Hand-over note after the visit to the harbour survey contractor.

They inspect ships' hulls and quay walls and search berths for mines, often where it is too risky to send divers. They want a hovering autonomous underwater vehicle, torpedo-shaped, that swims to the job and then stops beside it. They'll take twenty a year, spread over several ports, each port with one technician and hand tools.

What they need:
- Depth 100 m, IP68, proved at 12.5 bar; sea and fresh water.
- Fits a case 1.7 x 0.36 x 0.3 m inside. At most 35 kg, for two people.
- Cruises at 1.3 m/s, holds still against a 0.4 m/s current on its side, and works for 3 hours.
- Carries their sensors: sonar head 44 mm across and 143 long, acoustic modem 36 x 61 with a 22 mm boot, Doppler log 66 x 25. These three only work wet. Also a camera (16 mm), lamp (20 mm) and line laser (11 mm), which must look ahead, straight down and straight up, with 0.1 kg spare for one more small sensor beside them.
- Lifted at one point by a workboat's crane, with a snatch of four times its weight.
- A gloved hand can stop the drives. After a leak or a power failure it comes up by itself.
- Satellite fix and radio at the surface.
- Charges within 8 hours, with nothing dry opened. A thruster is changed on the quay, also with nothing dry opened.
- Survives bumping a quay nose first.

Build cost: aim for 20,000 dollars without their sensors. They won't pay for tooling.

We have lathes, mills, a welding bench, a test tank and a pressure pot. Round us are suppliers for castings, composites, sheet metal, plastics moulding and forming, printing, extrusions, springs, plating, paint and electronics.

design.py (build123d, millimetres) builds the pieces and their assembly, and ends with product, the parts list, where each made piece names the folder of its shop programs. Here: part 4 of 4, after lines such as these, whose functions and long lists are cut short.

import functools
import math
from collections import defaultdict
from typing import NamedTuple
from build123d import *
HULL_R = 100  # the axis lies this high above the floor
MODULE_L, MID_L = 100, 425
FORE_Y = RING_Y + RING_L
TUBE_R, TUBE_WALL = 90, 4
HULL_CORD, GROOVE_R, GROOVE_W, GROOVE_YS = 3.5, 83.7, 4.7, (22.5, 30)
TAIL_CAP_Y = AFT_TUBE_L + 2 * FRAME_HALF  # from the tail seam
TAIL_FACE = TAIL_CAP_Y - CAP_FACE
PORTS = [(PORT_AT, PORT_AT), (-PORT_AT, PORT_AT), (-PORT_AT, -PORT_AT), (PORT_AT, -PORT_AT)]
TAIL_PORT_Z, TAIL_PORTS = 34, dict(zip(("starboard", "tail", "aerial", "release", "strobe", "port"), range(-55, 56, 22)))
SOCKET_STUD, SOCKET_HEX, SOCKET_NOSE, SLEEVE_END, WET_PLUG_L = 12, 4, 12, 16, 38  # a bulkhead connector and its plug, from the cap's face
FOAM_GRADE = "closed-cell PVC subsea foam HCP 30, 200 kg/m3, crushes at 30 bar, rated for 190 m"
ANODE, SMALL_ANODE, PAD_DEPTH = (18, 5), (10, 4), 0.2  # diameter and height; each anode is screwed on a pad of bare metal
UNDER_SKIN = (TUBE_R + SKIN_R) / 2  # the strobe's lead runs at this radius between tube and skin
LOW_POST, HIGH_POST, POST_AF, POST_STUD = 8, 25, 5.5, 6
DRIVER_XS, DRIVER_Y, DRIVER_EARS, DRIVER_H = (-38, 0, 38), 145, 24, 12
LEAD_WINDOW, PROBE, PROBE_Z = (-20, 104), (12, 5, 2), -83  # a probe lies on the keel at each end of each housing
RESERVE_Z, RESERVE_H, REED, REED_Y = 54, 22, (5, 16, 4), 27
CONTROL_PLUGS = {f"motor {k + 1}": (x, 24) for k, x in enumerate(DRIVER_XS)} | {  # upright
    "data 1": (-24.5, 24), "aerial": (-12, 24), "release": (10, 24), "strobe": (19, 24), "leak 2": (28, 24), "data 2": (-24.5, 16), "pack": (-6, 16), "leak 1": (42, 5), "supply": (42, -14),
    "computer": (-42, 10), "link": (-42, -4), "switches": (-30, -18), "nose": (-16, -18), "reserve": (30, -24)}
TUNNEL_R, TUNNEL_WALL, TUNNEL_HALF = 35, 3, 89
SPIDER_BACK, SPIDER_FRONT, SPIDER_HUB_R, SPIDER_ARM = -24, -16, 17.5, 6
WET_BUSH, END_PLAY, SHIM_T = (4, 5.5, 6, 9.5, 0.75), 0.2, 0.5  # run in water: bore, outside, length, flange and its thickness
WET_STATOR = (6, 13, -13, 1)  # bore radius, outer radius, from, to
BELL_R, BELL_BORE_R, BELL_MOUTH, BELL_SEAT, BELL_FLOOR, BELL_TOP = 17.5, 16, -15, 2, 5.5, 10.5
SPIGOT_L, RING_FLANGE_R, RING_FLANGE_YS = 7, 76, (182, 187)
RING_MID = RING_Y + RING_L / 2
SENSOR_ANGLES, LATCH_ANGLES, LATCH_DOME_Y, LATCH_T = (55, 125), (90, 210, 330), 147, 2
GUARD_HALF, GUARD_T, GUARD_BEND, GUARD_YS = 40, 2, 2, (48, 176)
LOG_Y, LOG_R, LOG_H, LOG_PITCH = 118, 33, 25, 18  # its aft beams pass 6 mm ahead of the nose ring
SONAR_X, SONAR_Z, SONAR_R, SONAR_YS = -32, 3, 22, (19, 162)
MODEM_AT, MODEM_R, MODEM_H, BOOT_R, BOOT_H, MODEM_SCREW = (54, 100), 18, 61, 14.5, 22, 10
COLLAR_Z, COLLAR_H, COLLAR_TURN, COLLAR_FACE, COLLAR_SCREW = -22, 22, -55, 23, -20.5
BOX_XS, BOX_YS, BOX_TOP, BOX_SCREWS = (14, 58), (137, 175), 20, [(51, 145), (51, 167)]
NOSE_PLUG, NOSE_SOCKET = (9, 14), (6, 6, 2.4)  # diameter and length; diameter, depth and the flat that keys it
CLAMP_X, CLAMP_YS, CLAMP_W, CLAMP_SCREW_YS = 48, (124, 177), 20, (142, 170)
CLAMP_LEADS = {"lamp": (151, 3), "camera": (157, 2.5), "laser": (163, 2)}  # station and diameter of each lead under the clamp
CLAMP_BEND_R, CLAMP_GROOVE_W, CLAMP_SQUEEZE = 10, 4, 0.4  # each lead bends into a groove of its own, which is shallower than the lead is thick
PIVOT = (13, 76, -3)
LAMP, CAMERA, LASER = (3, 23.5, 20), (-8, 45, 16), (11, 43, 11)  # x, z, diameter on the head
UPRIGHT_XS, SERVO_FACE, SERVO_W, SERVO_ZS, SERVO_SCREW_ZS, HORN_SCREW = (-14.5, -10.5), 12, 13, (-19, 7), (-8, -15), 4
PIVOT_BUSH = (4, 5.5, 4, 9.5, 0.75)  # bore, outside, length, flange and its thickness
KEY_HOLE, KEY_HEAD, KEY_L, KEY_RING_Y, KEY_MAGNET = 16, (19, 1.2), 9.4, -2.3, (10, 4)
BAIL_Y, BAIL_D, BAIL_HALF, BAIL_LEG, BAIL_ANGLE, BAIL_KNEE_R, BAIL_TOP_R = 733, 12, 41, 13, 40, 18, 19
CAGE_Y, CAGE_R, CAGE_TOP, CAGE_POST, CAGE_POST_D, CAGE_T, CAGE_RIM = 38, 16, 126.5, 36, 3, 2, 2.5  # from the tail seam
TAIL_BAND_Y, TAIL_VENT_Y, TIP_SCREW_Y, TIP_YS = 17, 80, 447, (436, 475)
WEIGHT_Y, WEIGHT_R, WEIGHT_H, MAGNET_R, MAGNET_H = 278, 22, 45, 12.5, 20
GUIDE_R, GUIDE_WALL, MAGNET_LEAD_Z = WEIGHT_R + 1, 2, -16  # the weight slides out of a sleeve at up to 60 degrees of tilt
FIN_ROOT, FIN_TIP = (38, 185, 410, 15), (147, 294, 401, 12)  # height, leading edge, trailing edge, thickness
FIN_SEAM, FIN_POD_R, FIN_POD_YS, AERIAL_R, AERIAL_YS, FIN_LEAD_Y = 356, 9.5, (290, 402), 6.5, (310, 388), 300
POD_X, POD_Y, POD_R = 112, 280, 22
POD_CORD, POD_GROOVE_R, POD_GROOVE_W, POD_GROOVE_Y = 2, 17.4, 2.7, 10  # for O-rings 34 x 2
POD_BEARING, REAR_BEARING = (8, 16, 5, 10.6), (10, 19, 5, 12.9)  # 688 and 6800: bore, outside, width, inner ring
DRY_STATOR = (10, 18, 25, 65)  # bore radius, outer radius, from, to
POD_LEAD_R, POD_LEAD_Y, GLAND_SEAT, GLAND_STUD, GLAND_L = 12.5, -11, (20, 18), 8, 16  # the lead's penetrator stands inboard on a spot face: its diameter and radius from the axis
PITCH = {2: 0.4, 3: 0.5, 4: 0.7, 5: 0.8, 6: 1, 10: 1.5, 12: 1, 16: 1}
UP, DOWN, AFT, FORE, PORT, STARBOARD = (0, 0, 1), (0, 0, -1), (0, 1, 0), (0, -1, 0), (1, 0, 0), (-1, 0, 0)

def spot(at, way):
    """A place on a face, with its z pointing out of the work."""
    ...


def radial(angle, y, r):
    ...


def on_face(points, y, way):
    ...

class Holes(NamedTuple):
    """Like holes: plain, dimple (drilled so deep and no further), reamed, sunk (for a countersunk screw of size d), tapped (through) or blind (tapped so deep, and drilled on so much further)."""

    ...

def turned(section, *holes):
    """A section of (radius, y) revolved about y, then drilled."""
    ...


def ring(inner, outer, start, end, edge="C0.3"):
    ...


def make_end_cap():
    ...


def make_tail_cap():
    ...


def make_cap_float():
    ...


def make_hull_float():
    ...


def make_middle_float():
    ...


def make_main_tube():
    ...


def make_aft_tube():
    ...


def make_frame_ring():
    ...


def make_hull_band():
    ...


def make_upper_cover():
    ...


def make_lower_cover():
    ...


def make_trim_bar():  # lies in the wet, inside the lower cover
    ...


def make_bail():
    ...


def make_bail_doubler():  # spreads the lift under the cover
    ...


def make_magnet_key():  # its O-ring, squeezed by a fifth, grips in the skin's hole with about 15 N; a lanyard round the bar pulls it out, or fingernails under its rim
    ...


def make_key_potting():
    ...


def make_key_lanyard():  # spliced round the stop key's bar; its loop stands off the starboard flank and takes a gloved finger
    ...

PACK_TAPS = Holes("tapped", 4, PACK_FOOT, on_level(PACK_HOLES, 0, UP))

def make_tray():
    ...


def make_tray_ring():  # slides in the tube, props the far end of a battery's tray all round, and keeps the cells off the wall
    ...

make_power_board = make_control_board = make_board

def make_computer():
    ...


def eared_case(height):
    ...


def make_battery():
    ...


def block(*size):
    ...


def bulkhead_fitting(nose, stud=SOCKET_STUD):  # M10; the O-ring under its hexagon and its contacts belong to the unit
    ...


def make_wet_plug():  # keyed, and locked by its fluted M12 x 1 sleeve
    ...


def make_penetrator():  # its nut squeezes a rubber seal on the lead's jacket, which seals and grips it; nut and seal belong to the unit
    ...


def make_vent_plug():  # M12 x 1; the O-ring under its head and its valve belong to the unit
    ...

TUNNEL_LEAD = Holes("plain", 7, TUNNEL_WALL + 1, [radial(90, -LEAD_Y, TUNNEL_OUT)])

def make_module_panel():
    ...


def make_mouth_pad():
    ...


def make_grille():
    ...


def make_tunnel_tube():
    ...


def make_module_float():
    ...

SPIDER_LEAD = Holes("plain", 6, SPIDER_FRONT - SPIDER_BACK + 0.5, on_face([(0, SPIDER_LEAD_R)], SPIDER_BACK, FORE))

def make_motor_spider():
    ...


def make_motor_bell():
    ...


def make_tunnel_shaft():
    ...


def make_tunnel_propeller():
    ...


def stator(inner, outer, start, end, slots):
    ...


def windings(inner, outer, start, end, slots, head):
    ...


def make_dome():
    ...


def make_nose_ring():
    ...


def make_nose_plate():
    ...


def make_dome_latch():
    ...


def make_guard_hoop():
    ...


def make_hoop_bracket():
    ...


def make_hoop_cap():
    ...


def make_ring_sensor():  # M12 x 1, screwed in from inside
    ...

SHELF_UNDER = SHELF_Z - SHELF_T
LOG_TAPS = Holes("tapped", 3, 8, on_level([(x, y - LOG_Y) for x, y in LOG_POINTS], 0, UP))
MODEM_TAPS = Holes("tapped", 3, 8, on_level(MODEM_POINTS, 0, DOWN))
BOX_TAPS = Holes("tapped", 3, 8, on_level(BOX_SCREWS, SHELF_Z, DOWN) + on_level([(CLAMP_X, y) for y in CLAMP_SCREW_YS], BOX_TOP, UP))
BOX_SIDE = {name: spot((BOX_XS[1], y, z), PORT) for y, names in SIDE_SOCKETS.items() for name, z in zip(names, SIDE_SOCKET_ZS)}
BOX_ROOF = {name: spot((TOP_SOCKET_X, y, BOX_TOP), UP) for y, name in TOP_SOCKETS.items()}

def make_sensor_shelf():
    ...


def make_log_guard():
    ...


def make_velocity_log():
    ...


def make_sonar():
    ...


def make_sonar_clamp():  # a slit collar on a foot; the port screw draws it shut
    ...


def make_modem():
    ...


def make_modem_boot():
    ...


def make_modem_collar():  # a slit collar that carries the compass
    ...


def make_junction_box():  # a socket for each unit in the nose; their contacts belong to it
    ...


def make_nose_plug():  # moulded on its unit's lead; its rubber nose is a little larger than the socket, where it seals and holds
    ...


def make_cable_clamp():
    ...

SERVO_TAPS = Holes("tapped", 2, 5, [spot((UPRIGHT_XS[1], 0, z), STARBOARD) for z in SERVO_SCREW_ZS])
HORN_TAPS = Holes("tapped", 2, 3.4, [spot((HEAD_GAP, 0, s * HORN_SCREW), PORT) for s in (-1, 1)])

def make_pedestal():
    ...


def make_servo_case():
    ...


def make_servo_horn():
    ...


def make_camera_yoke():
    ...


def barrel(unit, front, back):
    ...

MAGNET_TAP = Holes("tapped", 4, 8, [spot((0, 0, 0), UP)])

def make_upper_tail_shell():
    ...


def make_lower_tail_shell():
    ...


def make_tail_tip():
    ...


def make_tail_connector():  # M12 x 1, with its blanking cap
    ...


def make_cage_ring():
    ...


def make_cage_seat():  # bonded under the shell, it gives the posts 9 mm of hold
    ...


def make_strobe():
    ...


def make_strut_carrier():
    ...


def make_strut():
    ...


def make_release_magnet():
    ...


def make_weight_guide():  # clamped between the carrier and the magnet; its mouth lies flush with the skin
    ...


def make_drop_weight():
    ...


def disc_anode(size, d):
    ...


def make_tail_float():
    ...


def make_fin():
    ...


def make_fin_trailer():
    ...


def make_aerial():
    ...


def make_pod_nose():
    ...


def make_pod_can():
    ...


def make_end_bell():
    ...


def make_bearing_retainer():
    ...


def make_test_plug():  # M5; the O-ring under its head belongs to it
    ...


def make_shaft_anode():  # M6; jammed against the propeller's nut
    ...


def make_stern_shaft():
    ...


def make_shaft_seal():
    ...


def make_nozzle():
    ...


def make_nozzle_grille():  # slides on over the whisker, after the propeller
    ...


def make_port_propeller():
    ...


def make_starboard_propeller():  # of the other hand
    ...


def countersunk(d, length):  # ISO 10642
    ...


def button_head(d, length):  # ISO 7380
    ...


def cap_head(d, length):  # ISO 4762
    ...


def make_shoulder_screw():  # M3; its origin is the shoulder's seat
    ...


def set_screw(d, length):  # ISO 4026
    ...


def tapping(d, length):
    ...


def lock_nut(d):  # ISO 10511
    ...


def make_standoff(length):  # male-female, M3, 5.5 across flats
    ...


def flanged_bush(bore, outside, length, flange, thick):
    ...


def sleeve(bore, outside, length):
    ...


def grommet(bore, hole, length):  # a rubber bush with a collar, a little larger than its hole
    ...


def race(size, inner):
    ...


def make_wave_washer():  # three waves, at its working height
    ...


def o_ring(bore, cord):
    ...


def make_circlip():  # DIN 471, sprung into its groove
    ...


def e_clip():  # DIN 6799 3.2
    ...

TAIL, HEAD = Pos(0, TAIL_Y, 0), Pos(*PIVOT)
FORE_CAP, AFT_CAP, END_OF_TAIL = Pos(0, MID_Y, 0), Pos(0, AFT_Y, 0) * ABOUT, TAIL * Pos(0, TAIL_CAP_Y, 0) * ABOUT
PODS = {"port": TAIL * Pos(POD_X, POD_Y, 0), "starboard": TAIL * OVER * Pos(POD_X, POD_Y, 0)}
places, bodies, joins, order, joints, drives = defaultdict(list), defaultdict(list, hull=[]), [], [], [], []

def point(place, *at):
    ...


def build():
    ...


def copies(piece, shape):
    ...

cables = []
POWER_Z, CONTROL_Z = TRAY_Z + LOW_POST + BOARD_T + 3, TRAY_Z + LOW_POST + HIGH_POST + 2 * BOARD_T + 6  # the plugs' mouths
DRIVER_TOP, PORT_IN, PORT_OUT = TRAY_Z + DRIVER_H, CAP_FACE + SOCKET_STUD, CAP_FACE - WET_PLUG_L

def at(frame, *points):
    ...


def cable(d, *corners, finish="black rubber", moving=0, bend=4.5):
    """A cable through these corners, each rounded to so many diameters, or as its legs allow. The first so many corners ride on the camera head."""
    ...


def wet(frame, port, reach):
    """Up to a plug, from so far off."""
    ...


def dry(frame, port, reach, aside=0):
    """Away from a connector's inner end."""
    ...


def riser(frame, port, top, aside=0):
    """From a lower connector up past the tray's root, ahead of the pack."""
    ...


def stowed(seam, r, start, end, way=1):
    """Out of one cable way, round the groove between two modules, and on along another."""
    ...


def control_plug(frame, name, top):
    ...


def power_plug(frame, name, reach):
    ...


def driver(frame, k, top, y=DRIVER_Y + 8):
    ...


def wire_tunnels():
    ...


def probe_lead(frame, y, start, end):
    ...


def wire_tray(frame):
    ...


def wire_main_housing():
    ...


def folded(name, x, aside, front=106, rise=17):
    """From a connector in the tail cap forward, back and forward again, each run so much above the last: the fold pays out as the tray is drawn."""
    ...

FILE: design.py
def wire_aft_housing():
    """Every lead from the tail cap is long enough to be plugged while the tray stands right outside the tube."""
    link = power_plug(TAIL, "link", 20)
    cable(5, *dry(TAIL, PORTS[0], 50), link[0] + Vector(0, 0, 46 - POWER_Z), *link, finish="red rubber")
    cable(3, *riser(TAIL, PORTS[3], 26, -2), *at(TAIL, (44, 38, 39), (0, 50, 44)), *control_plug(TAIL, "link", 44), finish="blue rubber")
    cable(3, *riser(TAIL, PORTS[3], 30, 2), *at(TAIL, (60, 38, 42), (40, 52, 42), (20, 56, 41), (-10, 66, 44)), *control_plug(TAIL, "data 2", 44), finish="blue rubber")
    cable(4, *dry(TAIL, PORTS[1], 60), *at(TAIL, (-46, 104, 22)), *driver(TAIL, 1, 22))
    cable(2.5, *control_plug(TAIL, "reserve", 46)[::-1], *at(TAIL, (DRIVER_EARS - 4, 36, 46)), finish="red rubber")
    for name, plug, aside in (("tail", "data 1", 2), ("aerial", "aerial", 0), ("release", "release", 0), ("strobe", "strobe", 0)):
        cable(2.5, *(fold := folded(name, CONTROL_PLUGS[plug][0], aside)), *control_plug(TAIL, plug, fold[-1].Z))
    for name, side, k in (("starboard", -1, 0), ("port", 1, 2)):
        loop = [(55, TAIL_CAP_Y - PORT_IN, TAIL_PORT_Z), (55, 160, TAIL_PORT_Z), (61, 82, 36), (66, 82, 11), (64, 184, 10), (38, 184, 14)]
        cable(4, *at(TAIL, *[(side * x, y, z) for x, y, z in loop]), *driver(TAIL, k, 14, DRIVER_Y + 14))
    side = power_plug(TAIL, "charge", 16)
    loop = at(TAIL, (-44, 156, 42), (-44, 104, 42), (-38, 104, 66), (-38, 180, 66), (-58, 180, 49), (-58, 65, 49))
    cable(4, *dry(END_OF_TAIL, (-TAIL_PORTS["tail"], TAIL_PORT_Z), 10, 2), *loop, side[0] + Vector(0, 0, 25), *side, finish="red rubber")
    cable(1.5, *probe_lead(END_OF_TAIL, 46, 270, 145), *at(TAIL, (55, 159, 52), (50, 130, 56), (28, 100, 68), (28, 60, 68), (28, 60, 56)), *control_plug(TAIL, "leak 2", 56), finish="blue rubber")


def wire_housings():
    for frame in (FORE_CAP, TAIL):
        wire_tray(frame)
    wire_main_housing()
    wire_aft_housing()


def wire_tail():
    plug = lambda name, reach: wet(END_OF_TAIL, (-TAIL_PORTS[name], TAIL_PORT_Z), reach)
    lead_y, stripped = POD_Y + POD_LEAD_Y, GLAND_STUD - GLAND_SEAT[1]  # the jacket ends behind the penetrator
    for name, pod in PODS.items():
        cable(4, *at(pod, (stripped, POD_LEAD_Y, 0)), *at(TAIL, (TAIL_PORTS[name], lead_y, 0)), *plug(name, lead_y - TAIL_FACE - WET_PLUG_L))
        for z in (-1.5, 0, 1.5):
            cable(1.4, *at(pod, (stripped, POD_LEAD_Y, z), (POD_LEAD_R, POD_LEAD_Y, z), (POD_LEAD_R, DRY_STATOR[2] - 6, z)))
    cable(2.5, *at(TAIL, (MAGNET_R, WEIGHT_Y, MAGNET_LEAD_Z), (47, WEIGHT_Y, MAGNET_LEAD_Z), (47, WEIGHT_Y, 10)), *plug("release", 36))
    cable(3, *at(TAIL, (0, AERIAL_YS[0], FIN_TIP[0]), (0, FIN_LEAD_Y, FIN_TIP[0]), (0, FIN_LEAD_Y, 58), (-4, 250, 72), (-4, 208, 76), (-4, 208, 54), (-4, 256, 54), (-4, 256, TAIL_PORT_Z)), plug("aerial", 0)[1], bend=3.2)
    cable(6, *at(TAIL, (0, TIP_YS[1] - 10, 0), (0, 305, 0), (-10, 280, 14)), *plug("tail", 20))
    strobe = at(TAIL, (0, CAGE_Y + 8, UNDER_SKIN), (0, 130, UNDER_SKIN), (0, 189.5, TUBE_R + 1.2), (0, 196, TUBE_R - 0.8), (0, 204, TUBE_R - 1.2), (4, 250, 62), (4, 262, 38))
    for side, finish in ((1, "red rubber"), (-1, "black rubber")):
        cable(1.6, *[p + Vector(side, 0, 0) for p in strobe[:-1]], *[p + Vector(side, 0, side) for p in (strobe[-1], *plug("strobe", 22))], finish=finish)


def wire_nose():
    hull = Location()
    plug = lambda name, reach: at((BOX_SIDE | BOX_ROOF)[name], (0, 0, NOSE_PLUG[1] + reach), (0, 0, NOSE_PLUG[1]))
    trunks = ((6, (19, 171), (52, 43.5), stowed(FORE_Y + MODULE_L, 69.5, 50, -230), 1, "orange rubber"), (4.5, (31, 168), (45.5, 50.5), stowed(FORE_Y + MODULE_L - 5, 76, 50, -140), 2, "blue rubber"))
    for d, (x, y), window, slack, port, finish in trunks:
        cable(d, *at(hull, (x, y, BOX_TOP), (x, y, window[1]), (window[0], RING_FLANGE_YS[1], window[1]), (window[0], 215, window[1])), *slack, *wet(FORE_CAP, PORTS[port], 8), finish=finish, bend=3.1)
    cable(3, *at(hull, (SONAR_X, SONAR_YS[1] + 6, SONAR_Z), (SONAR_X, 179, SONAR_Z), (40, 179, -8), (82, 179, -8)), *plug("sonar", 10))
    cable(3, *at(hull, (52, MODEM_AT[1] + MODEM_R, 6), (52, 128, 6), (82, 128, 6)), *plug("modem", 10))
    cable(3, *at(hull, (0, LOG_Y, SHELF_UNDER - GUARD_T), (0, LOG_Y, -33), (30, 126, -33), (82, 126, -33)), *plug("log", 10))
    cable(2, *at(HEAD, (0, SERVO_W / 2, SERVO_ZS[0] + 3)), *at(hull, (PIVOT[0], 98, -37), (32, 131, -37), (79, 131, -17)), *plug("servo", 7))
    compass = Pos(*MODEM_AT, COLLAR_Z + COLLAR_H / 2) * Rot(0, 0, COLLAR_TURN)
    cable(1.5, *at(compass, (COLLAR_FACE + 1, 3.5, 0), (COLLAR_FACE + 1, 16, 0)), *at(hull, (80, 116, 11)), *plug("compass", 7))
    for name, angle, loop in zip(("depth", "temperature"), SENSOR_ANGLES, ((4, 176, 68), (-4, 160, 62))):
        cable(2.5, *[radial(angle, RING_MID, r).position for r in (70, 61)], *at(hull, loop), *plug(name, 26))
    loops = (("lamp", LAMP, 16, 10, 64, 10, "orange rubber"), ("camera", CAMERA, 16, 20, 81, 10, "black rubber"), ("laser", LASER, 12, 10, 84, 7, "black rubber"))
    drop = CLAMP_X - CLAMP_W / 2 - CLAMP_BEND_R
    for name, (x, z, _), back, aside, top, reach, finish in loops:  # each has slack for the head to look straight down
        (y, d), end = CLAMP_LEADS[name], plug(name, reach)
        held = BOX_TOP + (d - CLAMP_SQUEEZE) / 2
        grip = at(hull, (PIVOT[0] + x - aside, 118, top), (drop, y, top), (drop, y, held), (end[0].X, y, held))
        cable(d, *at(HEAD, (x, back, z), (x, back + 14, z)), *grip, *end, finish=finish, moving=2, bend=CLAMP_BEND_R / d)


def harness():
    for wire in (wire_tunnels, wire_housings, wire_tail, wire_nose):
        wire()
    return cables


# ---- The product

AL, SHEET, SS, POM = "aluminium 6061-T6", "aluminium 5052-H32", "stainless steel 316", "acetal (POM)"
ORANGE, OLIVE, ANODISED, WHITE, BLACK, FOAM = "#f04a12 paint", "#6b6850 anodised aluminium", "#1a1a1c anodised aluminium", "white plastic", "black plastic", "#26262a foam"
TUNNEL_MOTOR = "frameless flooded outer-rotor brushless motor 32 x 14, 130 KV, 29.6 V 110 W, 0.25 N m"
STERN_MOTOR = "frameless brushless motor 36 x 40, 95 KV, 29.6 V 140 W, 0.45 N m, sensorless"
SERVO = "oil-filled underwater servo 26 x 13 x 23, 180 deg, 5 V 3 W, 0.5 N m"
MODEM = "acoustic modem 24 kHz, Ethernet, 12 V 8 W, 300 m"
POWER_WAYS, SIGNAL_WAYS = "3 pins, 15 A, 300 m", "8 pins, 3 A, rated for Ethernet, 300 m"


def made(folder, material, finish):
    return {"folder": folder, "material": material, "finish": finish}


def buoyant(folder):
    return made(folder, "foam", FOAM) | {"grade": FOAM_GRADE}


def unit(name, material, finish, grams, threads=None):
    return {"bought": name, "material": material, "finish": finish, "grams": grams} | ({"threads": threads} if threads else {})


def standard(name, finish="stainless steel"):
    return {"bought": name, "finish": finish, "material": "rubber NBR" if name.startswith("ORING") else SS}


def male(d, start, end):
    return [{"male": True, "d": d, "pitch": PITCH[d], "from": [0, start, 0], "to": [0, end, 0]}]


def upright(d, start, end, outside=True):
    return [{"male": outside, "d": d, "pitch": PITCH[d], "from": [0, 0, start], "to": [0, 0, end]}]


STUD, NOSE, SLEEVE = upright(10, 0, -SOCKET_STUD), upright(12, SOCKET_HEX, SOCKET_NOSE), upright(12, SOCKET_HEX + 0.5, SOCKET_NOSE, False)


def post_threads(length):
    return [{"male": True, "d": 3, "pitch": PITCH[3], "from": [0, 0, -1.5 * PITCH[3]], "to": [0, 0, -POST_STUD]}, *Holes("tapped", 3, POST_STUD, [spot((0, 0, length), UP)]).threads]


if __name__ == "__main__":
    build()
    assembly = Compound(children=[
        *copies("Dome", make_dome()),  # Dome
        *copies("Dome latch", make_dome_latch()),  # Dome latch
        *copies("Nose ring", make_nose_ring()),  # Nose ring
        *copies("Nose plate", make_nose_plate()),  # Nose plate
        *copies("Guard hoop", make_guard_hoop()),  # Guard hoop
        *copies("Hoop bracket", make_hoop_bracket()),  # Hoop bracket
        *copies("Sensor shelf", make_sensor_shelf()),  # Sensor shelf
        *copies("Log guard", make_log_guard()),  # Log guard
        *copies("Sonar clamp", make_sonar_clamp()),  # Sonar clamp
        *copies("Modem collar", make_modem_collar()),  # Modem collar
        *copies("Cable clamp", make_cable_clamp()),  # Cable clamp
        *copies("Pedestal", make_pedestal()),  # Pedestal
        *copies("Camera yoke", make_camera_yoke()),  # Camera yoke
        *copies("Module panel", make_module_panel()),  # Module panel
        *copies("Frame ring", make_frame_ring()),  # Frame ring
        *copies("Mouth pad", make_mouth_pad()),  # Mouth pad
        *copies("Grille", make_grille()),  # Grille
        *copies("Tunnel tube", make_tunnel_tube()),  # Tunnel tube
        *copies("Module float", make_module_float()),  # Module float
        *copies("Motor spider", make_motor_spider()),  # Motor spider
        *copies("Motor bell", make_motor_bell()),  # Motor bell
        *copies("Tunnel shaft", make_tunnel_shaft()),  # Tunnel shaft
        *copies("Tunnel propeller", make_tunnel_propeller()),  # Tunnel propeller
        *copies("Main tube", make_main_tube()),  # Main tube
        *copies("Aft tube", make_aft_tube()),  # Aft tube
        *copies("End cap", make_end_cap()),  # End cap
        *copies("Tail cap", make_tail_cap()),  # Tail cap
        *copies("Hull band", make_hull_band()),  # Hull band
        *copies("Tray", make_tray()),  # Tray
        *copies("Tray ring", make_tray_ring()),  # Tray ring
        *copies("Power board", make_power_board()),  # Power board
        *copies("Control board", make_control_board()),  # Control board
        *copies("Trim bar", make_trim_bar()),  # Trim bar
        *copies("Cap float", make_cap_float()),  # Cap float
        *copies("Hull float", make_hull_float()),  # Hull float
        *copies("Middle float", make_middle_float()),  # Middle float
        *copies("Magnet key", make_magnet_key()),  # Magnet key
        *copies("Weight guide", make_weight_guide()),  # Weight guide
        *copies("Upper cover", make_upper_cover()),  # Upper cover
        *copies("Lower cover", make_lower_cover()),  # Lower cover
        *copies("Bail", make_bail()),  # Bail
        *copies("Bail doubler", make_bail_doubler()),  # Bail doubler
        *copies("Upper tail shell", make_upper_tail_shell()),  # Upper tail shell
        *copies("Lower tail shell", make_lower_tail_shell()),  # Lower tail shell
        *copies("Tail tip", make_tail_tip()),  # Tail tip
        *copies("Cage ring", make_cage_ring()),  # Cage ring
        *copies("Cage seat", make_cage_seat()),  # Cage seat
        *copies("Fin", make_fin()),  # Fin
        *copies("Fin trailer", make_fin_trailer()),  # Fin trailer
        *copies("Tail float", make_tail_float()),  # Tail float
        *copies("Strut carrier", make_strut_carrier()),  # Strut carrier
        *copies("Drop weight", make_drop_weight()),  # Drop weight
        *copies("Strut", make_strut()),  # Strut
        *copies("Pod nose", make_pod_nose()),  # Pod nose
        *copies("Pod can", make_pod_can()),  # Pod can
        *copies("End bell", make_end_bell()),  # End bell
        *copies("Bearing retainer", make_bearing_retainer()),  # Bearing retainer
        *copies("Stern shaft", make_stern_shaft()),  # Stern shaft
        *copies("Nozzle", make_nozzle()),  # Nozzle
        *copies("Nozzle grille", make_nozzle_grille()),  # Nozzle grille
        *copies("Port propeller", make_port_propeller()),  # Port propeller
        *copies("Starboard propeller", make_starboard_propeller()),  # Starboard propeller
        *copies("Sonar", make_sonar()),  # Sonar
        *copies("Modem", make_modem()),  # Modem
        *copies("Modem boot", make_modem_boot()),  # Modem boot
        *copies("Compass", block(13, 13, 2)),  # Compass
        *copies("Velocity log", make_velocity_log()),  # Velocity log
        *copies("Junction box", make_junction_box()),  # Junction box
        *copies("Nose plug", make_nose_plug()),  # Nose plug
        *copies("Depth sensor", make_ring_sensor()),  # Depth sensor
        *copies("Temperature sensor", make_ring_sensor()),  # Temperature sensor
        *copies("Lamp", barrel(LAMP, -24, 16)),  # Lamp
        *copies("Camera", barrel(CAMERA, -18, 16)),  # Camera
        *copies("Laser", barrel(LASER, -18, 12)),  # Laser
        *copies("Tilt servo case", make_servo_case()),  # Tilt servo case
        *copies("Tilt servo horn", make_servo_horn()),  # Tilt servo horn
        *copies("Pivot bush", flanged_bush(*PIVOT_BUSH)),  # Pivot bush
        *copies("Tunnel bush", flanged_bush(*WET_BUSH)),  # Tunnel bush
        *copies("Thrust shim", sleeve(WET_BUSH[0], 8, SHIM_T)),  # Thrust shim
        *copies("Motor grommet", grommet(4.4, SPIDER_LEAD.d, SPIDER_FRONT - SPIDER_BACK)),  # Motor grommet
        *copies("Tunnel grommet", grommet(4.6, TUNNEL_LEAD.d, TUNNEL_WALL)),  # Tunnel grommet
        *copies("Cage post", sleeve(0, CAGE_POST_D, CAGE_POST)),  # Cage post
        *copies("Whisker", sleeve(0, 1.5, 40)),  # Whisker
        *copies("Pod penetrator", make_penetrator()),  # Pod penetrator
        *copies("Test plug", make_test_plug()),  # Test plug
        *copies("Hoop cap", make_hoop_cap()),  # Hoop cap
        *copies("Tunnel motor stack", stator(*WET_STATOR, 9)),  # Tunnel motor stack
        *copies("Tunnel motor windings", windings(*WET_STATOR, 9, 2)),  # Tunnel motor windings
        *copies("Tunnel motor magnets", turned(ring(WET_STATOR[1] + 0.5, BELL_BORE_R, BELL_MOUTH + 1, BELL_SEAT))),  # Tunnel motor magnets
        *copies("Stern motor stack", stator(*DRY_STATOR, 12)),  # Stern motor stack
        *copies("Stern motor windings", windings(*DRY_STATOR, 12, 6)),  # Stern motor windings
        *copies("Stern motor rotor", turned(ring(5, DRY_STATOR[0] - 0.4, *DRY_STATOR[2:]))),  # Stern motor rotor
        *copies("Shaft seal", make_shaft_seal()),  # Shaft seal
        *copies("Battery", make_battery()),  # Battery
        *copies("Motor driver", eared_case(DRIVER_H)),  # Motor driver
        *copies("Attitude unit", eared_case(22)),  # Attitude unit
        *copies("Computer", make_computer()),  # Computer
        *copies("Reserve supply", eared_case(RESERVE_H)),  # Reserve supply
        *copies("Leak probe", block(*PROBE)),  # Leak probe
        *copies("Reed switch", block(*REED)),  # Reed switch
        *copies("Key magnet", sleeve(0, *KEY_MAGNET)),  # Key magnet
        *copies("Key potting", make_key_potting()),  # Key potting
        *copies("Key lanyard", make_key_lanyard()),  # Key lanyard
        *copies("Power connector", bulkhead_fitting(SOCKET_NOSE)),  # Power connector
        *copies("Signal connector", bulkhead_fitting(SOCKET_NOSE)),  # Signal connector
        *copies("Blank connector", bulkhead_fitting(0)),  # Blank connector
        *copies("Power plug", make_wet_plug()),  # Power plug
        *copies("Signal plug", make_wet_plug()),  # Signal plug
        *copies("Vent plug", make_vent_plug()),  # Vent plug
        *copies("Strobe", make_strobe()),  # Strobe
        *copies("Aerial", make_aerial()),  # Aerial
        *copies("Tail connector", make_tail_connector()),  # Tail connector
        *copies("Release magnet", make_release_magnet()),  # Release magnet
        *copies("Anode", disc_anode(ANODE, 4)),  # Anode
        *copies("Small anode", disc_anode(SMALL_ANODE, 3)),  # Small anode
        *copies("Shaft anode", make_shaft_anode()),  # Shaft anode
        *copies("Low standoff", make_standoff(LOW_POST)),  # Low standoff
        *copies("High standoff", make_standoff(HIGH_POST)),  # High standoff
        *copies("Hull O-ring", o_ring(167, HULL_CORD)),  # Hull O-ring
        *copies("Pod O-ring", o_ring(34, POD_CORD)),  # Pod O-ring
        *copies("Key O-ring", o_ring(13, 1.5)),  # Key O-ring
        *copies("Bearing 6800 outer ring", race(REAR_BEARING, inner=False)),  # Bearing 6800 outer ring
        *copies("Bearing 6800 inner ring", race(REAR_BEARING, inner=True)),  # Bearing 6800 inner ring
        *copies("Bearing 688 outer ring", race(POD_BEARING, inner=False)),  # Bearing 688 outer ring
        *copies("Bearing 688 inner ring", race(POD_BEARING, inner=True)),  # Bearing 688 inner ring
        *copies("Wave washer", make_wave_washer()),  # Wave washer
        *copies("Shaft circlip", make_circlip()),  # Shaft circlip
        *copies("E-clip", e_clip()),  # E-clip
        *copies("Stop pin", sleeve(0, 2, 5)),  # Stop pin
        *copies("Clocking pin", sleeve(0, 3, 8)),  # Clocking pin
        *copies("Strut dowel", sleeve(0, 4, 12)),  # Strut dowel
        *copies("Shoulder screw", make_shoulder_screw()),  # Shoulder screw
        *copies("Pivot pin", sleeve(0, 4, 10)),  # Pivot pin
        *copies("Drive pin", sleeve(0, 3, 20)),  # Drive pin
        *copies("Skin screw", countersunk(3, 8)),  # Skin screw
        *copies("Set screw M3x5", set_screw(3, 5)),  # Set screw M3x5
        *copies("Set screw M2x5", set_screw(2, 5)),  # Set screw M2x5
        *copies("Washer M3", sleeve(3.2, 7, 0.5)),  # Washer M3
        *copies("Washer M6", sleeve(6.4, 12, 1.6)),  # Washer M6
        *copies("Sunk screw M2x8", countersunk(2, 8)),  # Sunk screw M2x8
        *copies("Sunk screw M3x12", countersunk(3, 12)),  # Sunk screw M3x12
        *copies("Sunk screw M5x16", countersunk(5, 16)),  # Sunk screw M5x16
        *copies("Button screw M3x6", button_head(3, 6)),  # Button screw M3x6
        *copies("Button screw M3x8", button_head(3, 8)),  # Button screw M3x8
        *copies("Button screw M3x10", button_head(3, 10)),  # Button screw M3x10
        *copies("Button screw M3x12", button_head(3, 12)),  # Button screw M3x12
        *copies("Button screw M3x16", button_head(3, 16)),  # Button screw M3x16
        *copies("Button screw M3x25", button_head(3, 25)),  # Button screw M3x25
        *copies("Button screw M4x8", button_head(4, 8)),  # Button screw M4x8
        *copies("Button screw M4x10", button_head(4, 10)),  # Button screw M4x10
        *copies("Button screw M4x12", button_head(4, 12)),  # Button screw M4x12
        *copies("Button screw M4x25", button_head(4, 25)),  # Button screw M4x25
        *copies("Cap screw M2x6", cap_head(2, 6)),  # Cap screw M2x6
        *copies("Cap screw M3x8", cap_head(3, 8)),  # Cap screw M3x8
        *copies("Cap screw M4x70", cap_head(4, 70)),  # Cap screw M4x70
        *copies("Cap screw M5x20", cap_head(5, 20)),  # Cap screw M5x20
        *copies("Tapping screw 2.2x9.5", tapping(2.2, 9.5)),  # Tapping screw 2.2x9.5
        *copies("Tapping screw 3.5x13", tapping(3.5, 13)),  # Tapping screw 3.5x13
        *copies("Lock nut M3", lock_nut(3)),  # Lock nut M3
        *copies("Lock nut M5", lock_nut(5)),  # Lock nut M5
        *copies("Lock nut M6", lock_nut(6)),  # Lock nut M6
    ])

    product = {
        "name": "Hovering autonomous underwater vehicle",
        "yearly": 20,
        "pieces": {
            "Dome": made("dome", "acrylic", "clear"),
            "Dome latch": made("dome_latch", SS, "stainless steel"),
            "Nose ring": made("nose_ring", AL, "#45484d paint"),
            "Nose plate": made("nose_plate", SHEET, "aluminium"),
            "Guard hoop": made("guard_hoop", SS, "chrome"),
            "Hoop bracket": made("hoop_bracket", AL, "aluminium"),
            "Sensor shelf": made("sensor_shelf", SHEET, OLIVE),
            "Log guard": made("log_guard", SHEET, OLIVE),
            "Sonar clamp": made("sonar_clamp", POM, WHITE),
            "Modem collar": made("modem_collar", "ABS", WHITE),
            "Cable clamp": made("cable_clamp", POM, WHITE),
            "Pedestal": made("pedestal", AL, "aluminium"),
            "Camera yoke": made("camera_yoke", AL, ANODISED),
            "Module panel": made("module_panel", SHEET, ORANGE),
            "Frame ring": made("frame_ring", AL, OLIVE),
            "Mouth pad": made("mouth_pad", "PA12", WHITE),
            "Grille": made("grille", SS, "stainless steel"),
            "Tunnel tube": made("tunnel_tube", AL, ANODISED),
            "Module float": buoyant("module_float"),
            "Motor spider": made("motor_spider", AL, ANODISED),
            "Motor bell": made("motor_bell", AL, ANODISED),
            "Tunnel shaft": made("tunnel_shaft", SS, "stainless steel"),
            "Tunnel propeller": made("tunnel_propeller", "PA12", BLACK),
            "Main tube": made("main_tube", AL, OLIVE),
            "Aft tube": made("aft_tube", AL, OLIVE),
            "End cap": made("end_cap", AL, OLIVE),
            "Tail cap": made("tail_cap", AL, OLIVE),
            "Hull band": made("hull_band", AL, OLIVE),
            "Tray": made("tray", SHEET, "aluminium"),
            "Tray ring": made("tray_ring", "PA12", WHITE),
            "Power board": made("power_board", "FR4", "green"),
            "Control board": made("control_board", "FR4", "green"),

            "Trim bar": made("trim_bar", SS, "stainless steel"),
            "Cap float": buoyant("cap_float"),
            "Hull float": buoyant("hull_float"),
            "Middle float": buoyant("middle_float"),
            "Magnet key": made("magnet_key", "PA12", BLACK),
            "Weight guide": made("weight_guide", "PA12", BLACK),
            "Upper cover": made("upper_cover", SHEET, ORANGE),
            "Lower cover": made("lower_cover", SHEET, ORANGE),
            "Bail": made("bail", SS, "chrome"),
            "Bail doubler": made("bail_doubler", AL, "aluminium"),
            "Upper tail shell": made("upper_tail_shell", "ABS", ORANGE),
            "Lower tail shell": made("lower_tail_shell", "ABS", ORANGE),
            "Tail tip": made("tail_tip", POM, BLACK),
            "Cage ring": made("cage_ring", SS, "stainless steel"),
            "Cage seat": made("cage_seat", "PA12", WHITE),
            "Fin": made("fin", "PA12", WHITE),
            "Fin trailer": made("fin_trailer", "PA12", WHITE),
            "Tail float": buoyant("tail_float"),
            "Strut carrier": made("strut_carrier", SHEET, OLIVE),
            "Drop weight": made("drop_weight", "stainless steel 430", "stainless steel"),
            "Strut": made("strut", AL, "white paint"),
            "Pod nose": made("pod_nose", AL, ANODISED),
            "Pod can": made("pod_can", AL, ANODISED),
            "End bell": made("end_bell", AL, ANODISED),
            "Bearing retainer": made("bearing_retainer", AL, "aluminium"),
            "Stern shaft": made("stern_shaft", SS, "chrome"),
            "Nozzle": made("nozzle", "PA12", BLACK),
            "Nozzle grille": made("nozzle_grille", "PA12", BLACK),
            "Port propeller": made("port_propeller", AL, "aluminium"),
            "Starboard propeller": made("starboard_propeller", AL, "aluminium"),
            "Sonar": unit("scanning sonar head 700 kHz, Ethernet, 12 V 4 W, 300 m", "polyurethane and aluminium", "#1c1c1e plastic", 330),
            "Modem": unit(MODEM, "aluminium", ANODISED, 130, MODEM_TAPS.threads),
            "Modem boot": unit(MODEM, "polyurethane", "#1f45a8 plastic", 25),
            "Compass": unit("potted three-axis magnetometer, I2C, 5 V 0.05 W", "epoxy", BLACK, 1),
            "Velocity log": unit("Doppler velocity log 1 MHz, Ethernet, 12 V 4 W, 300 m", "aluminium", ANODISED, 170, LOG_TAPS.threads),
            "Junction box": unit("potted subsea junction box, ten keyed wet-mate sockets and two leads, with a five-port Ethernet switch, 12 V 1 W", "polyurethane", BLACK, 140, BOX_TAPS.threads),
            "Nose plug": unit("miniature push-in wet-mate cable connector, keyed, moulded on its lead, 6 brass contacts, 2 A, 300 m", "rubber CR", "black rubber", 2),
            "Depth sensor": unit("depth sensor 14 bar, M12 x 1, I2C, 5 V", "stainless steel", "blackened steel", 25, male(12, -10.5, -0.2)),
            "Temperature sensor": unit("water temperature sensor, M12 x 1, I2C, 5 V", "stainless steel", "blackened steel", 25, male(12, -10.5, -0.2)),
            "Lamp": unit("underwater LED lamp 1000 lm, PWM input, 12 V 8 W", "aluminium", "aluminium", 28),
            "Camera": unit("underwater camera 1920 x 1080, Ethernet, 12 V 1.5 W", "stainless steel", "stainless steel", 22),
            "Laser": unit("underwater line laser, class 2, 5 V 0.3 W", "brass", "copper", 12),
            "Tilt servo case": unit(SERVO, "aluminium", "aluminium", 28, SERVO_TAPS.threads),
            "Tilt servo horn": unit(SERVO, "stainless steel", "stainless steel", 4, HORN_TAPS.threads),
            "Pivot bush": unit("flanged plain bush 4 x 5.5 x 4, flange 9.5, plastic", "filled pa6 with solid lubricant", "dark grey plastic", 0.12),
            "Tunnel bush": unit("flanged plain bush 4 x 5.5 x 6, flange 9.5, plastic, for running under water", "filled PPS with solid lubricant", "dark grey plastic", 0.17),
            "Thrust shim": unit("shim ring DIN 988 4 x 8 x 0.5", SS, "stainless steel", 0.15),
            "Motor grommet": unit("sleeve grommet for a 6 mm hole", "rubber EPDM", "black rubber", 0.2),
            "Tunnel grommet": unit("sleeve grommet for a 7 mm hole", "rubber EPDM", "black rubber", 0.2),
            "Cage post": unit("stainless pin, plain, 3 x 36", SS, "stainless steel", 2),
            "Whisker": unit("stainless pin, plain, 1.5 x 40", SS, "blackened steel", 0.6),
            "Pod penetrator": unit("compression cable penetrator M10 with O-ring, for 4 mm cable, 300 m", "aluminium", ANODISED, 7, upright(10, 0, -GLAND_STUD)),
            "Test plug": unit("sealing screw M5 x 6 with O-ring, A4, 300 m", SS, "stainless steel", 2, upright(5, 0, -6)),
            "Hoop cap": unit("vinyl end cap for 10 mm rod", "rubber", "black rubber", 1),
            "Tunnel motor stack": unit(TUNNEL_MOTOR, "laminated silicon steel, epoxy coated", "steel", 36),
            "Tunnel motor windings": unit(TUNNEL_MOTOR, "copper, potted", "copper", 14),
            "Tunnel motor magnets": unit(TUNNEL_MOTOR, "steel ring with neodymium magnets, epoxy coated", "nickel", 28),
            "Stern motor stack": unit(STERN_MOTOR, "laminated silicon steel", "steel", 175),
            "Stern motor windings": unit(STERN_MOTOR, "copper, potted", "copper", 65),
            "Stern motor rotor": unit(STERN_MOTOR, "steel sleeve with neodymium magnets", "nickel", 64),
            "Shaft seal": unit("high-pressure shaft seal 8 x 22 x 7, FKM, 20 bar", "rubber FKM", "black rubber", 5),
            "Battery": unit("lithium-ion battery pack 8S4P, 29.6 V 14 Ah, 30 A, with protection and thermistor", "18650 cells in a shrink sleeve", "#2462b8 plastic", 1750, PACK_TAPS.threads),
            "Motor driver": unit("brushless motor driver, 12 to 36 V, 10 A, reversing, Hall or sensorless, PWM input", "aluminium", "#b02020 paint", 45),
            "Attitude unit": unit("attitude and heading unit, 5 V 0.6 W", "aluminium", "#d07818 paint", 55),
            "Computer": unit("single-board computer with heat sink, two Ethernet ports and CAN, 9 to 36 V, 8 W", "aluminium", ANODISED, 230),
            "Reserve supply": unit("uninterruptible supply 5 V 1.5 A, 7 Wh, with protection, thermistor and enable input", "aluminium", "#2462b8 paint", 70),
            "Leak probe": unit("leak probe, self-adhesive, 3.3 V", "FR4", "#2462b8 plastic", 0.3),
            "Reed switch": unit("reed switch in a case, normally open, 100 V 0.5 A", "epoxy", BLACK, 0.6),
            "Key magnet": {"bought": "MAGNET 10x4", "finish": "nickel", "material": "neodymium"},
            "Key potting": unit("marine potting resin", "epoxy", BLACK, 0.2),
            "Key lanyard": unit("pull loop of 1.6 mm braided cord, 500 N", "polyester cord", BLACK, 0.3),
            "Power connector": unit(f"underwater bulkhead connector M10 with O-ring, {POWER_WAYS}", "aluminium", "#b02020 paint", 9, STUD + NOSE),
            "Signal connector": unit(f"underwater bulkhead connector M10 with O-ring, {SIGNAL_WAYS}", "aluminium", "#2462b8 paint", 9, STUD + NOSE),
            "Blank connector": unit("blanking plug M10 with O-ring, 300 m", "aluminium", ANODISED, 5, STUD),
            "Power plug": unit(f"underwater cable plug with locking sleeve, field-fitted, {POWER_WAYS}", "polyurethane and aluminium", BLACK, 9, SLEEVE),
            "Signal plug": unit(f"underwater cable plug with locking sleeve, field-fitted, {SIGNAL_WAYS}", "polyurethane and aluminium", BLACK, 9, SLEEVE),
            "Vent plug": unit("vacuum and relief plug M12 x 1 with O-ring, 300 m", "aluminium", "#2462b8 paint", 7, upright(12, 0, -5)),
            "Strobe": unit("potted LED strobe and 37.5 kHz pinger, 5 V 1 W", "polyurethane", BLACK, 6),
            "Aerial": unit("potted GNSS receiver and 2.4 GHz telemetry radio with their aerials, serial, 5 V 0.4 W", "epoxy", BLACK, 18),
            "Tail connector": unit("wet-mate charging and Ethernet connector M12 x 1, 8 pins, 5 A, with blanking cap", "brass and neoprene", BLACK, 25, male(12, -10, 0)),
            "Release magnet": unit("potted permanent holding magnet 25 x 20, 80 N, with release coil 5 V 4 W and sprung ejector pin", "steel pot with magnet and coil", "nickel", 60, MAGNET_TAP.threads),
            "Anode": unit("zinc disc anode 18 x 5", "zinc", "zinc", 7),
            "Small anode": unit("zinc disc anode 10 x 4", "zinc", "zinc", 1.5),
            "Shaft anode": unit("zinc cap anode 14 x 10, tapped M6, self-locking with a nylon patch", "zinc", "zinc", 8.6, Holes("tapped", 6, 7, on_face([(0, 0)], 0, FORE)).threads),
            "Low standoff": unit("male-female hexagon standoff M3 x 8 + 6, 5.5 across flats, brass", "brass", "brass", 1.78, post_threads(LOW_POST)),
            "High standoff": unit("male-female hexagon standoff M3 x 25 + 6, 5.5 across flats, brass", "brass", "brass", 5.57, post_threads(HIGH_POST)),
            "Shoulder screw": unit("low-head shoulder screw, shoulder 4 x 3.3, thread M3 x 5, A4", SS, "stainless steel", 0.8, upright(3, 0, -5)),
            "Wave washer": unit("wave spring washer for a 16 mm bore, 15.6 x 12.8 x 0.2, 20 N", "spring steel", "blackened steel", 0.1) | {"flexible": True},
            "Shaft circlip": unit("shaft circlip DIN 471 10 x 1, groove 9.6 x 1.1", "spring steel", "blackened steel", 0.43) | {"flexible": True},  # pliers spread it over the journal
            "Hull O-ring": standard("ORING 167x3.5", "black rubber"),
            "Pod O-ring": standard("ORING 34x2", "black rubber"),
            "Key O-ring": standard("ORING 13x1.5", "black rubber"),
            "Bearing 6800 outer ring": standard("BEARING 6800"),
            "Bearing 6800 inner ring": standard("BEARING 6800"),
            "Bearing 688 outer ring": standard("BEARING 688"),
            "Bearing 688 inner ring": standard("BEARING 688"),
            "E-clip": standard("DIN6799 3.2"),
            "Stop pin": standard("ISO2338 2x5"),
            "Clocking pin": standard("ISO2338 3x8"),
            "Strut dowel": standard("ISO2338 4x12"),
            "Pivot pin": standard("ISO2338 4x10"),
            "Drive pin": standard("ISO2338 3x20"),
            "Skin screw": standard("ISO10642 M3x8"),
            "Set screw M3x5": standard("ISO4026 M3x5"),
            "Set screw M2x5": standard("ISO4026 M2x5"),
            "Washer M3": standard("ISO7089 M3"),
            "Washer M6": standard("ISO7089 M6"),
            "Sunk screw M2x8": standard("ISO10642 M2x8"),
            "Sunk screw M3x12": standard("ISO10642 M3x12"),
            "Sunk screw M5x16": standard("ISO10642 M5x16"),
            "Button screw M3x6": standard("ISO7380 M3x6"),
            "Button screw M3x8": standard("ISO7380 M3x8"),
            "Button screw M3x10": standard("ISO7380 M3x10"),
            "Button screw M3x12": standard("ISO7380 M3x12"),
            "Button screw M3x16": standard("ISO7380 M3x16"),
            "Button screw M3x25": standard("ISO7380 M3x25"),
            "Button screw M4x8": standard("ISO7380 M4x8"),
            "Button screw M4x10": standard("ISO7380 M4x10"),
            "Button screw M4x12": standard("ISO7380 M4x12"),
            "Button screw M4x25": standard("ISO7380 M4x25"),
            "Cap screw M2x6": standard("ISO4762 M2x6"),
            "Cap screw M3x8": standard("ISO4762 M3x8"),
            "Cap screw M4x70": standard("ISO4762 M4x70"),
            "Cap screw M5x20": standard("ISO4762 M5x20"),
            "Tapping screw 2.2x9.5": standard("TAPPING 2.2x9.5"),
            "Tapping screw 3.5x13": standard("TAPPING 3.5x13"),
            "Lock nut M3": standard("ISO10511 M3"),
            "Lock nut M5": standard("ISO7040 M5"),
            "Lock nut M6": standard("ISO7040 M6"),
        },
        "bodies": dict(bodies),
        "joins": joins,
        "joints": joints,
        "drives": drives,
        "tools": [{"on": "Camera yoke-1", "at": point(HEAD, 0, -24, LAMP[1]), "payload_kg": 0.1}],  # one more small sensor on the head, an estimate
        "balances": True,  # it swims, its centre of gravity 9 mm under its centre of buoyancy
        "stands": False,  # ashore it hangs from its bail or lies in a cradle
        # Supply. Each housing has a pack (29.6 V, 14 Ah, 30 A) and a power board; the red link (7 mm, 3 x 1.5 mm2: ground, bus, charge; 15 A fuses) parallels the buses, 830 Wh in all.
        #   29.6 V, 25 A a board: pack, 40 A fuse (30 A for good), high-side switch, then a 10 A fuse and an XT30 lead for each driver, and a 2 A fuse for the computer (0.3 A).
        #   Stop: the starboard key, which has the pull loop, holds a reed switch shut through the hull, and 2 mA through that holds both high-side switches on. A key pulled out or a broken lead cuts the drives.
        #   Charging, 34 V 5 A: tail connector, aft board and the link's third core; on each board an 8 A fuse and a 10 A diode lead into the pack, ahead of the switch, so the drives stay dead.
        #   12 V, 3 A a board, by a step-down converter. Fore: sonar, modem, log, lamp, camera and junction box, 2.2 A (2.7 A peak in a 3.8 A coil). The aft one is spare, for a payload.
        #   5 V, 3 A a board, by a second converter: control board; fore, through a fuse, servo 0.6 A, laser, compass, depth and temperature sensors. 3.3 V on the control board: processor, CAN, probes.
        #   Reserve, 5 V 1.5 A, 7 Wh, charged from the aft 5 V: aft processor, release coil 0.8 A for a second, strobe and pinger 0.2 A, aerial 0.1 A, for four hours after the packs fail.
        #   The coil has a fuse of its own; aerial and strobe each have a current limiter (0.2 and 0.3 A), so a short in either or both leaves the weight free to drop.
        # Motors. Fore drivers 1, 2, 3: aft vertical, fore lateral, fore vertical (6 A peak, sensorless). Aft drivers 1, 2, 3: starboard stern, aft lateral, port stern (stern 8 A peak, sensorless).
        #   Each has a 4 mm lead with a plug and a bulkhead connector of its own, and a white PWM lead from the control board. None has a brake.
        # Nose. Ten leads plug into the junction box, and its own two leave it. Blue, to the computer: Ethernet of sonar, modem, log and camera. Orange, 8 cores, to the fore boards: 12 V, 5 V, ground,
        #   the servo's pulses, the lamp's PWM, the laser's switched return, and the I2C pair of compass, depth and temperature sensors.
        # Data. The blue link (8 cores) carries CAN, the stop line, ground, and Ethernet from the tail connector to the computer's second port. Attitude unit: computer. Aerial: aft control board.
        #   Each control board reads its bus voltage, its pack's thermistor and two leak probes; the fore one also reads the port (mission) key. A low pack ends the mission.
        #   A leak, or loss of power during a dive, makes the aft board pulse the release coil and light the strobe; switching off on deck or a reset leaves the weight on.
        # Reed switches and strobe have two single wires each, and a stern motor three inside its pod; the cores of every other lead are drawn as one round cable
        "cables": harness(),
        "order": order,
        "show": [
            {"move": {"fore vertical": 1080, "aft vertical": 1080}, "seconds": 1.2, "steady": True},  # dive
            {"move": {"port propeller": 1080, "starboard propeller": -1080, "camera tilt": 25}, "seconds": 1.5, "steady": True},  # cruise
            {"light": True, "seconds": 0.3},
            {"move": {"fore lateral": 1080, "aft lateral": -1080, "fore vertical": 1800, "aft vertical": 1800, "camera tilt": 85}, "seconds": 1.5, "steady": True},  # hover, turn and film the bottom
            {"move": {"fore lateral": 2160, "aft lateral": 0, "port propeller": 1440, "starboard propeller": -1440, "camera tilt": -60}, "seconds": 1.5, "steady": True},  # sidle along a hull
            {"move": {"fore vertical": 720, "aft vertical": 720, "camera tilt": 0}, "seconds": 1, "steady": True},  # surface
        ],
        "spec": {
            "grams": 29500,
            "volts": 29.6,
            "ip": 68,  # to a depth of 100 m
            "loads": [
                {"on": "Bail-1", "newtons": 1617, "way": list(UP), "at": point(Location(), 0, BAIL_Y, HULL_R + 55)},  # a snatch of four times its weight, with its bays full of water
                *[{"on": f"Pod can-{k}", "newtons": 40, "way": list(FORE)} for k in (1, 2)],  # thrust
            ],
        },
    }
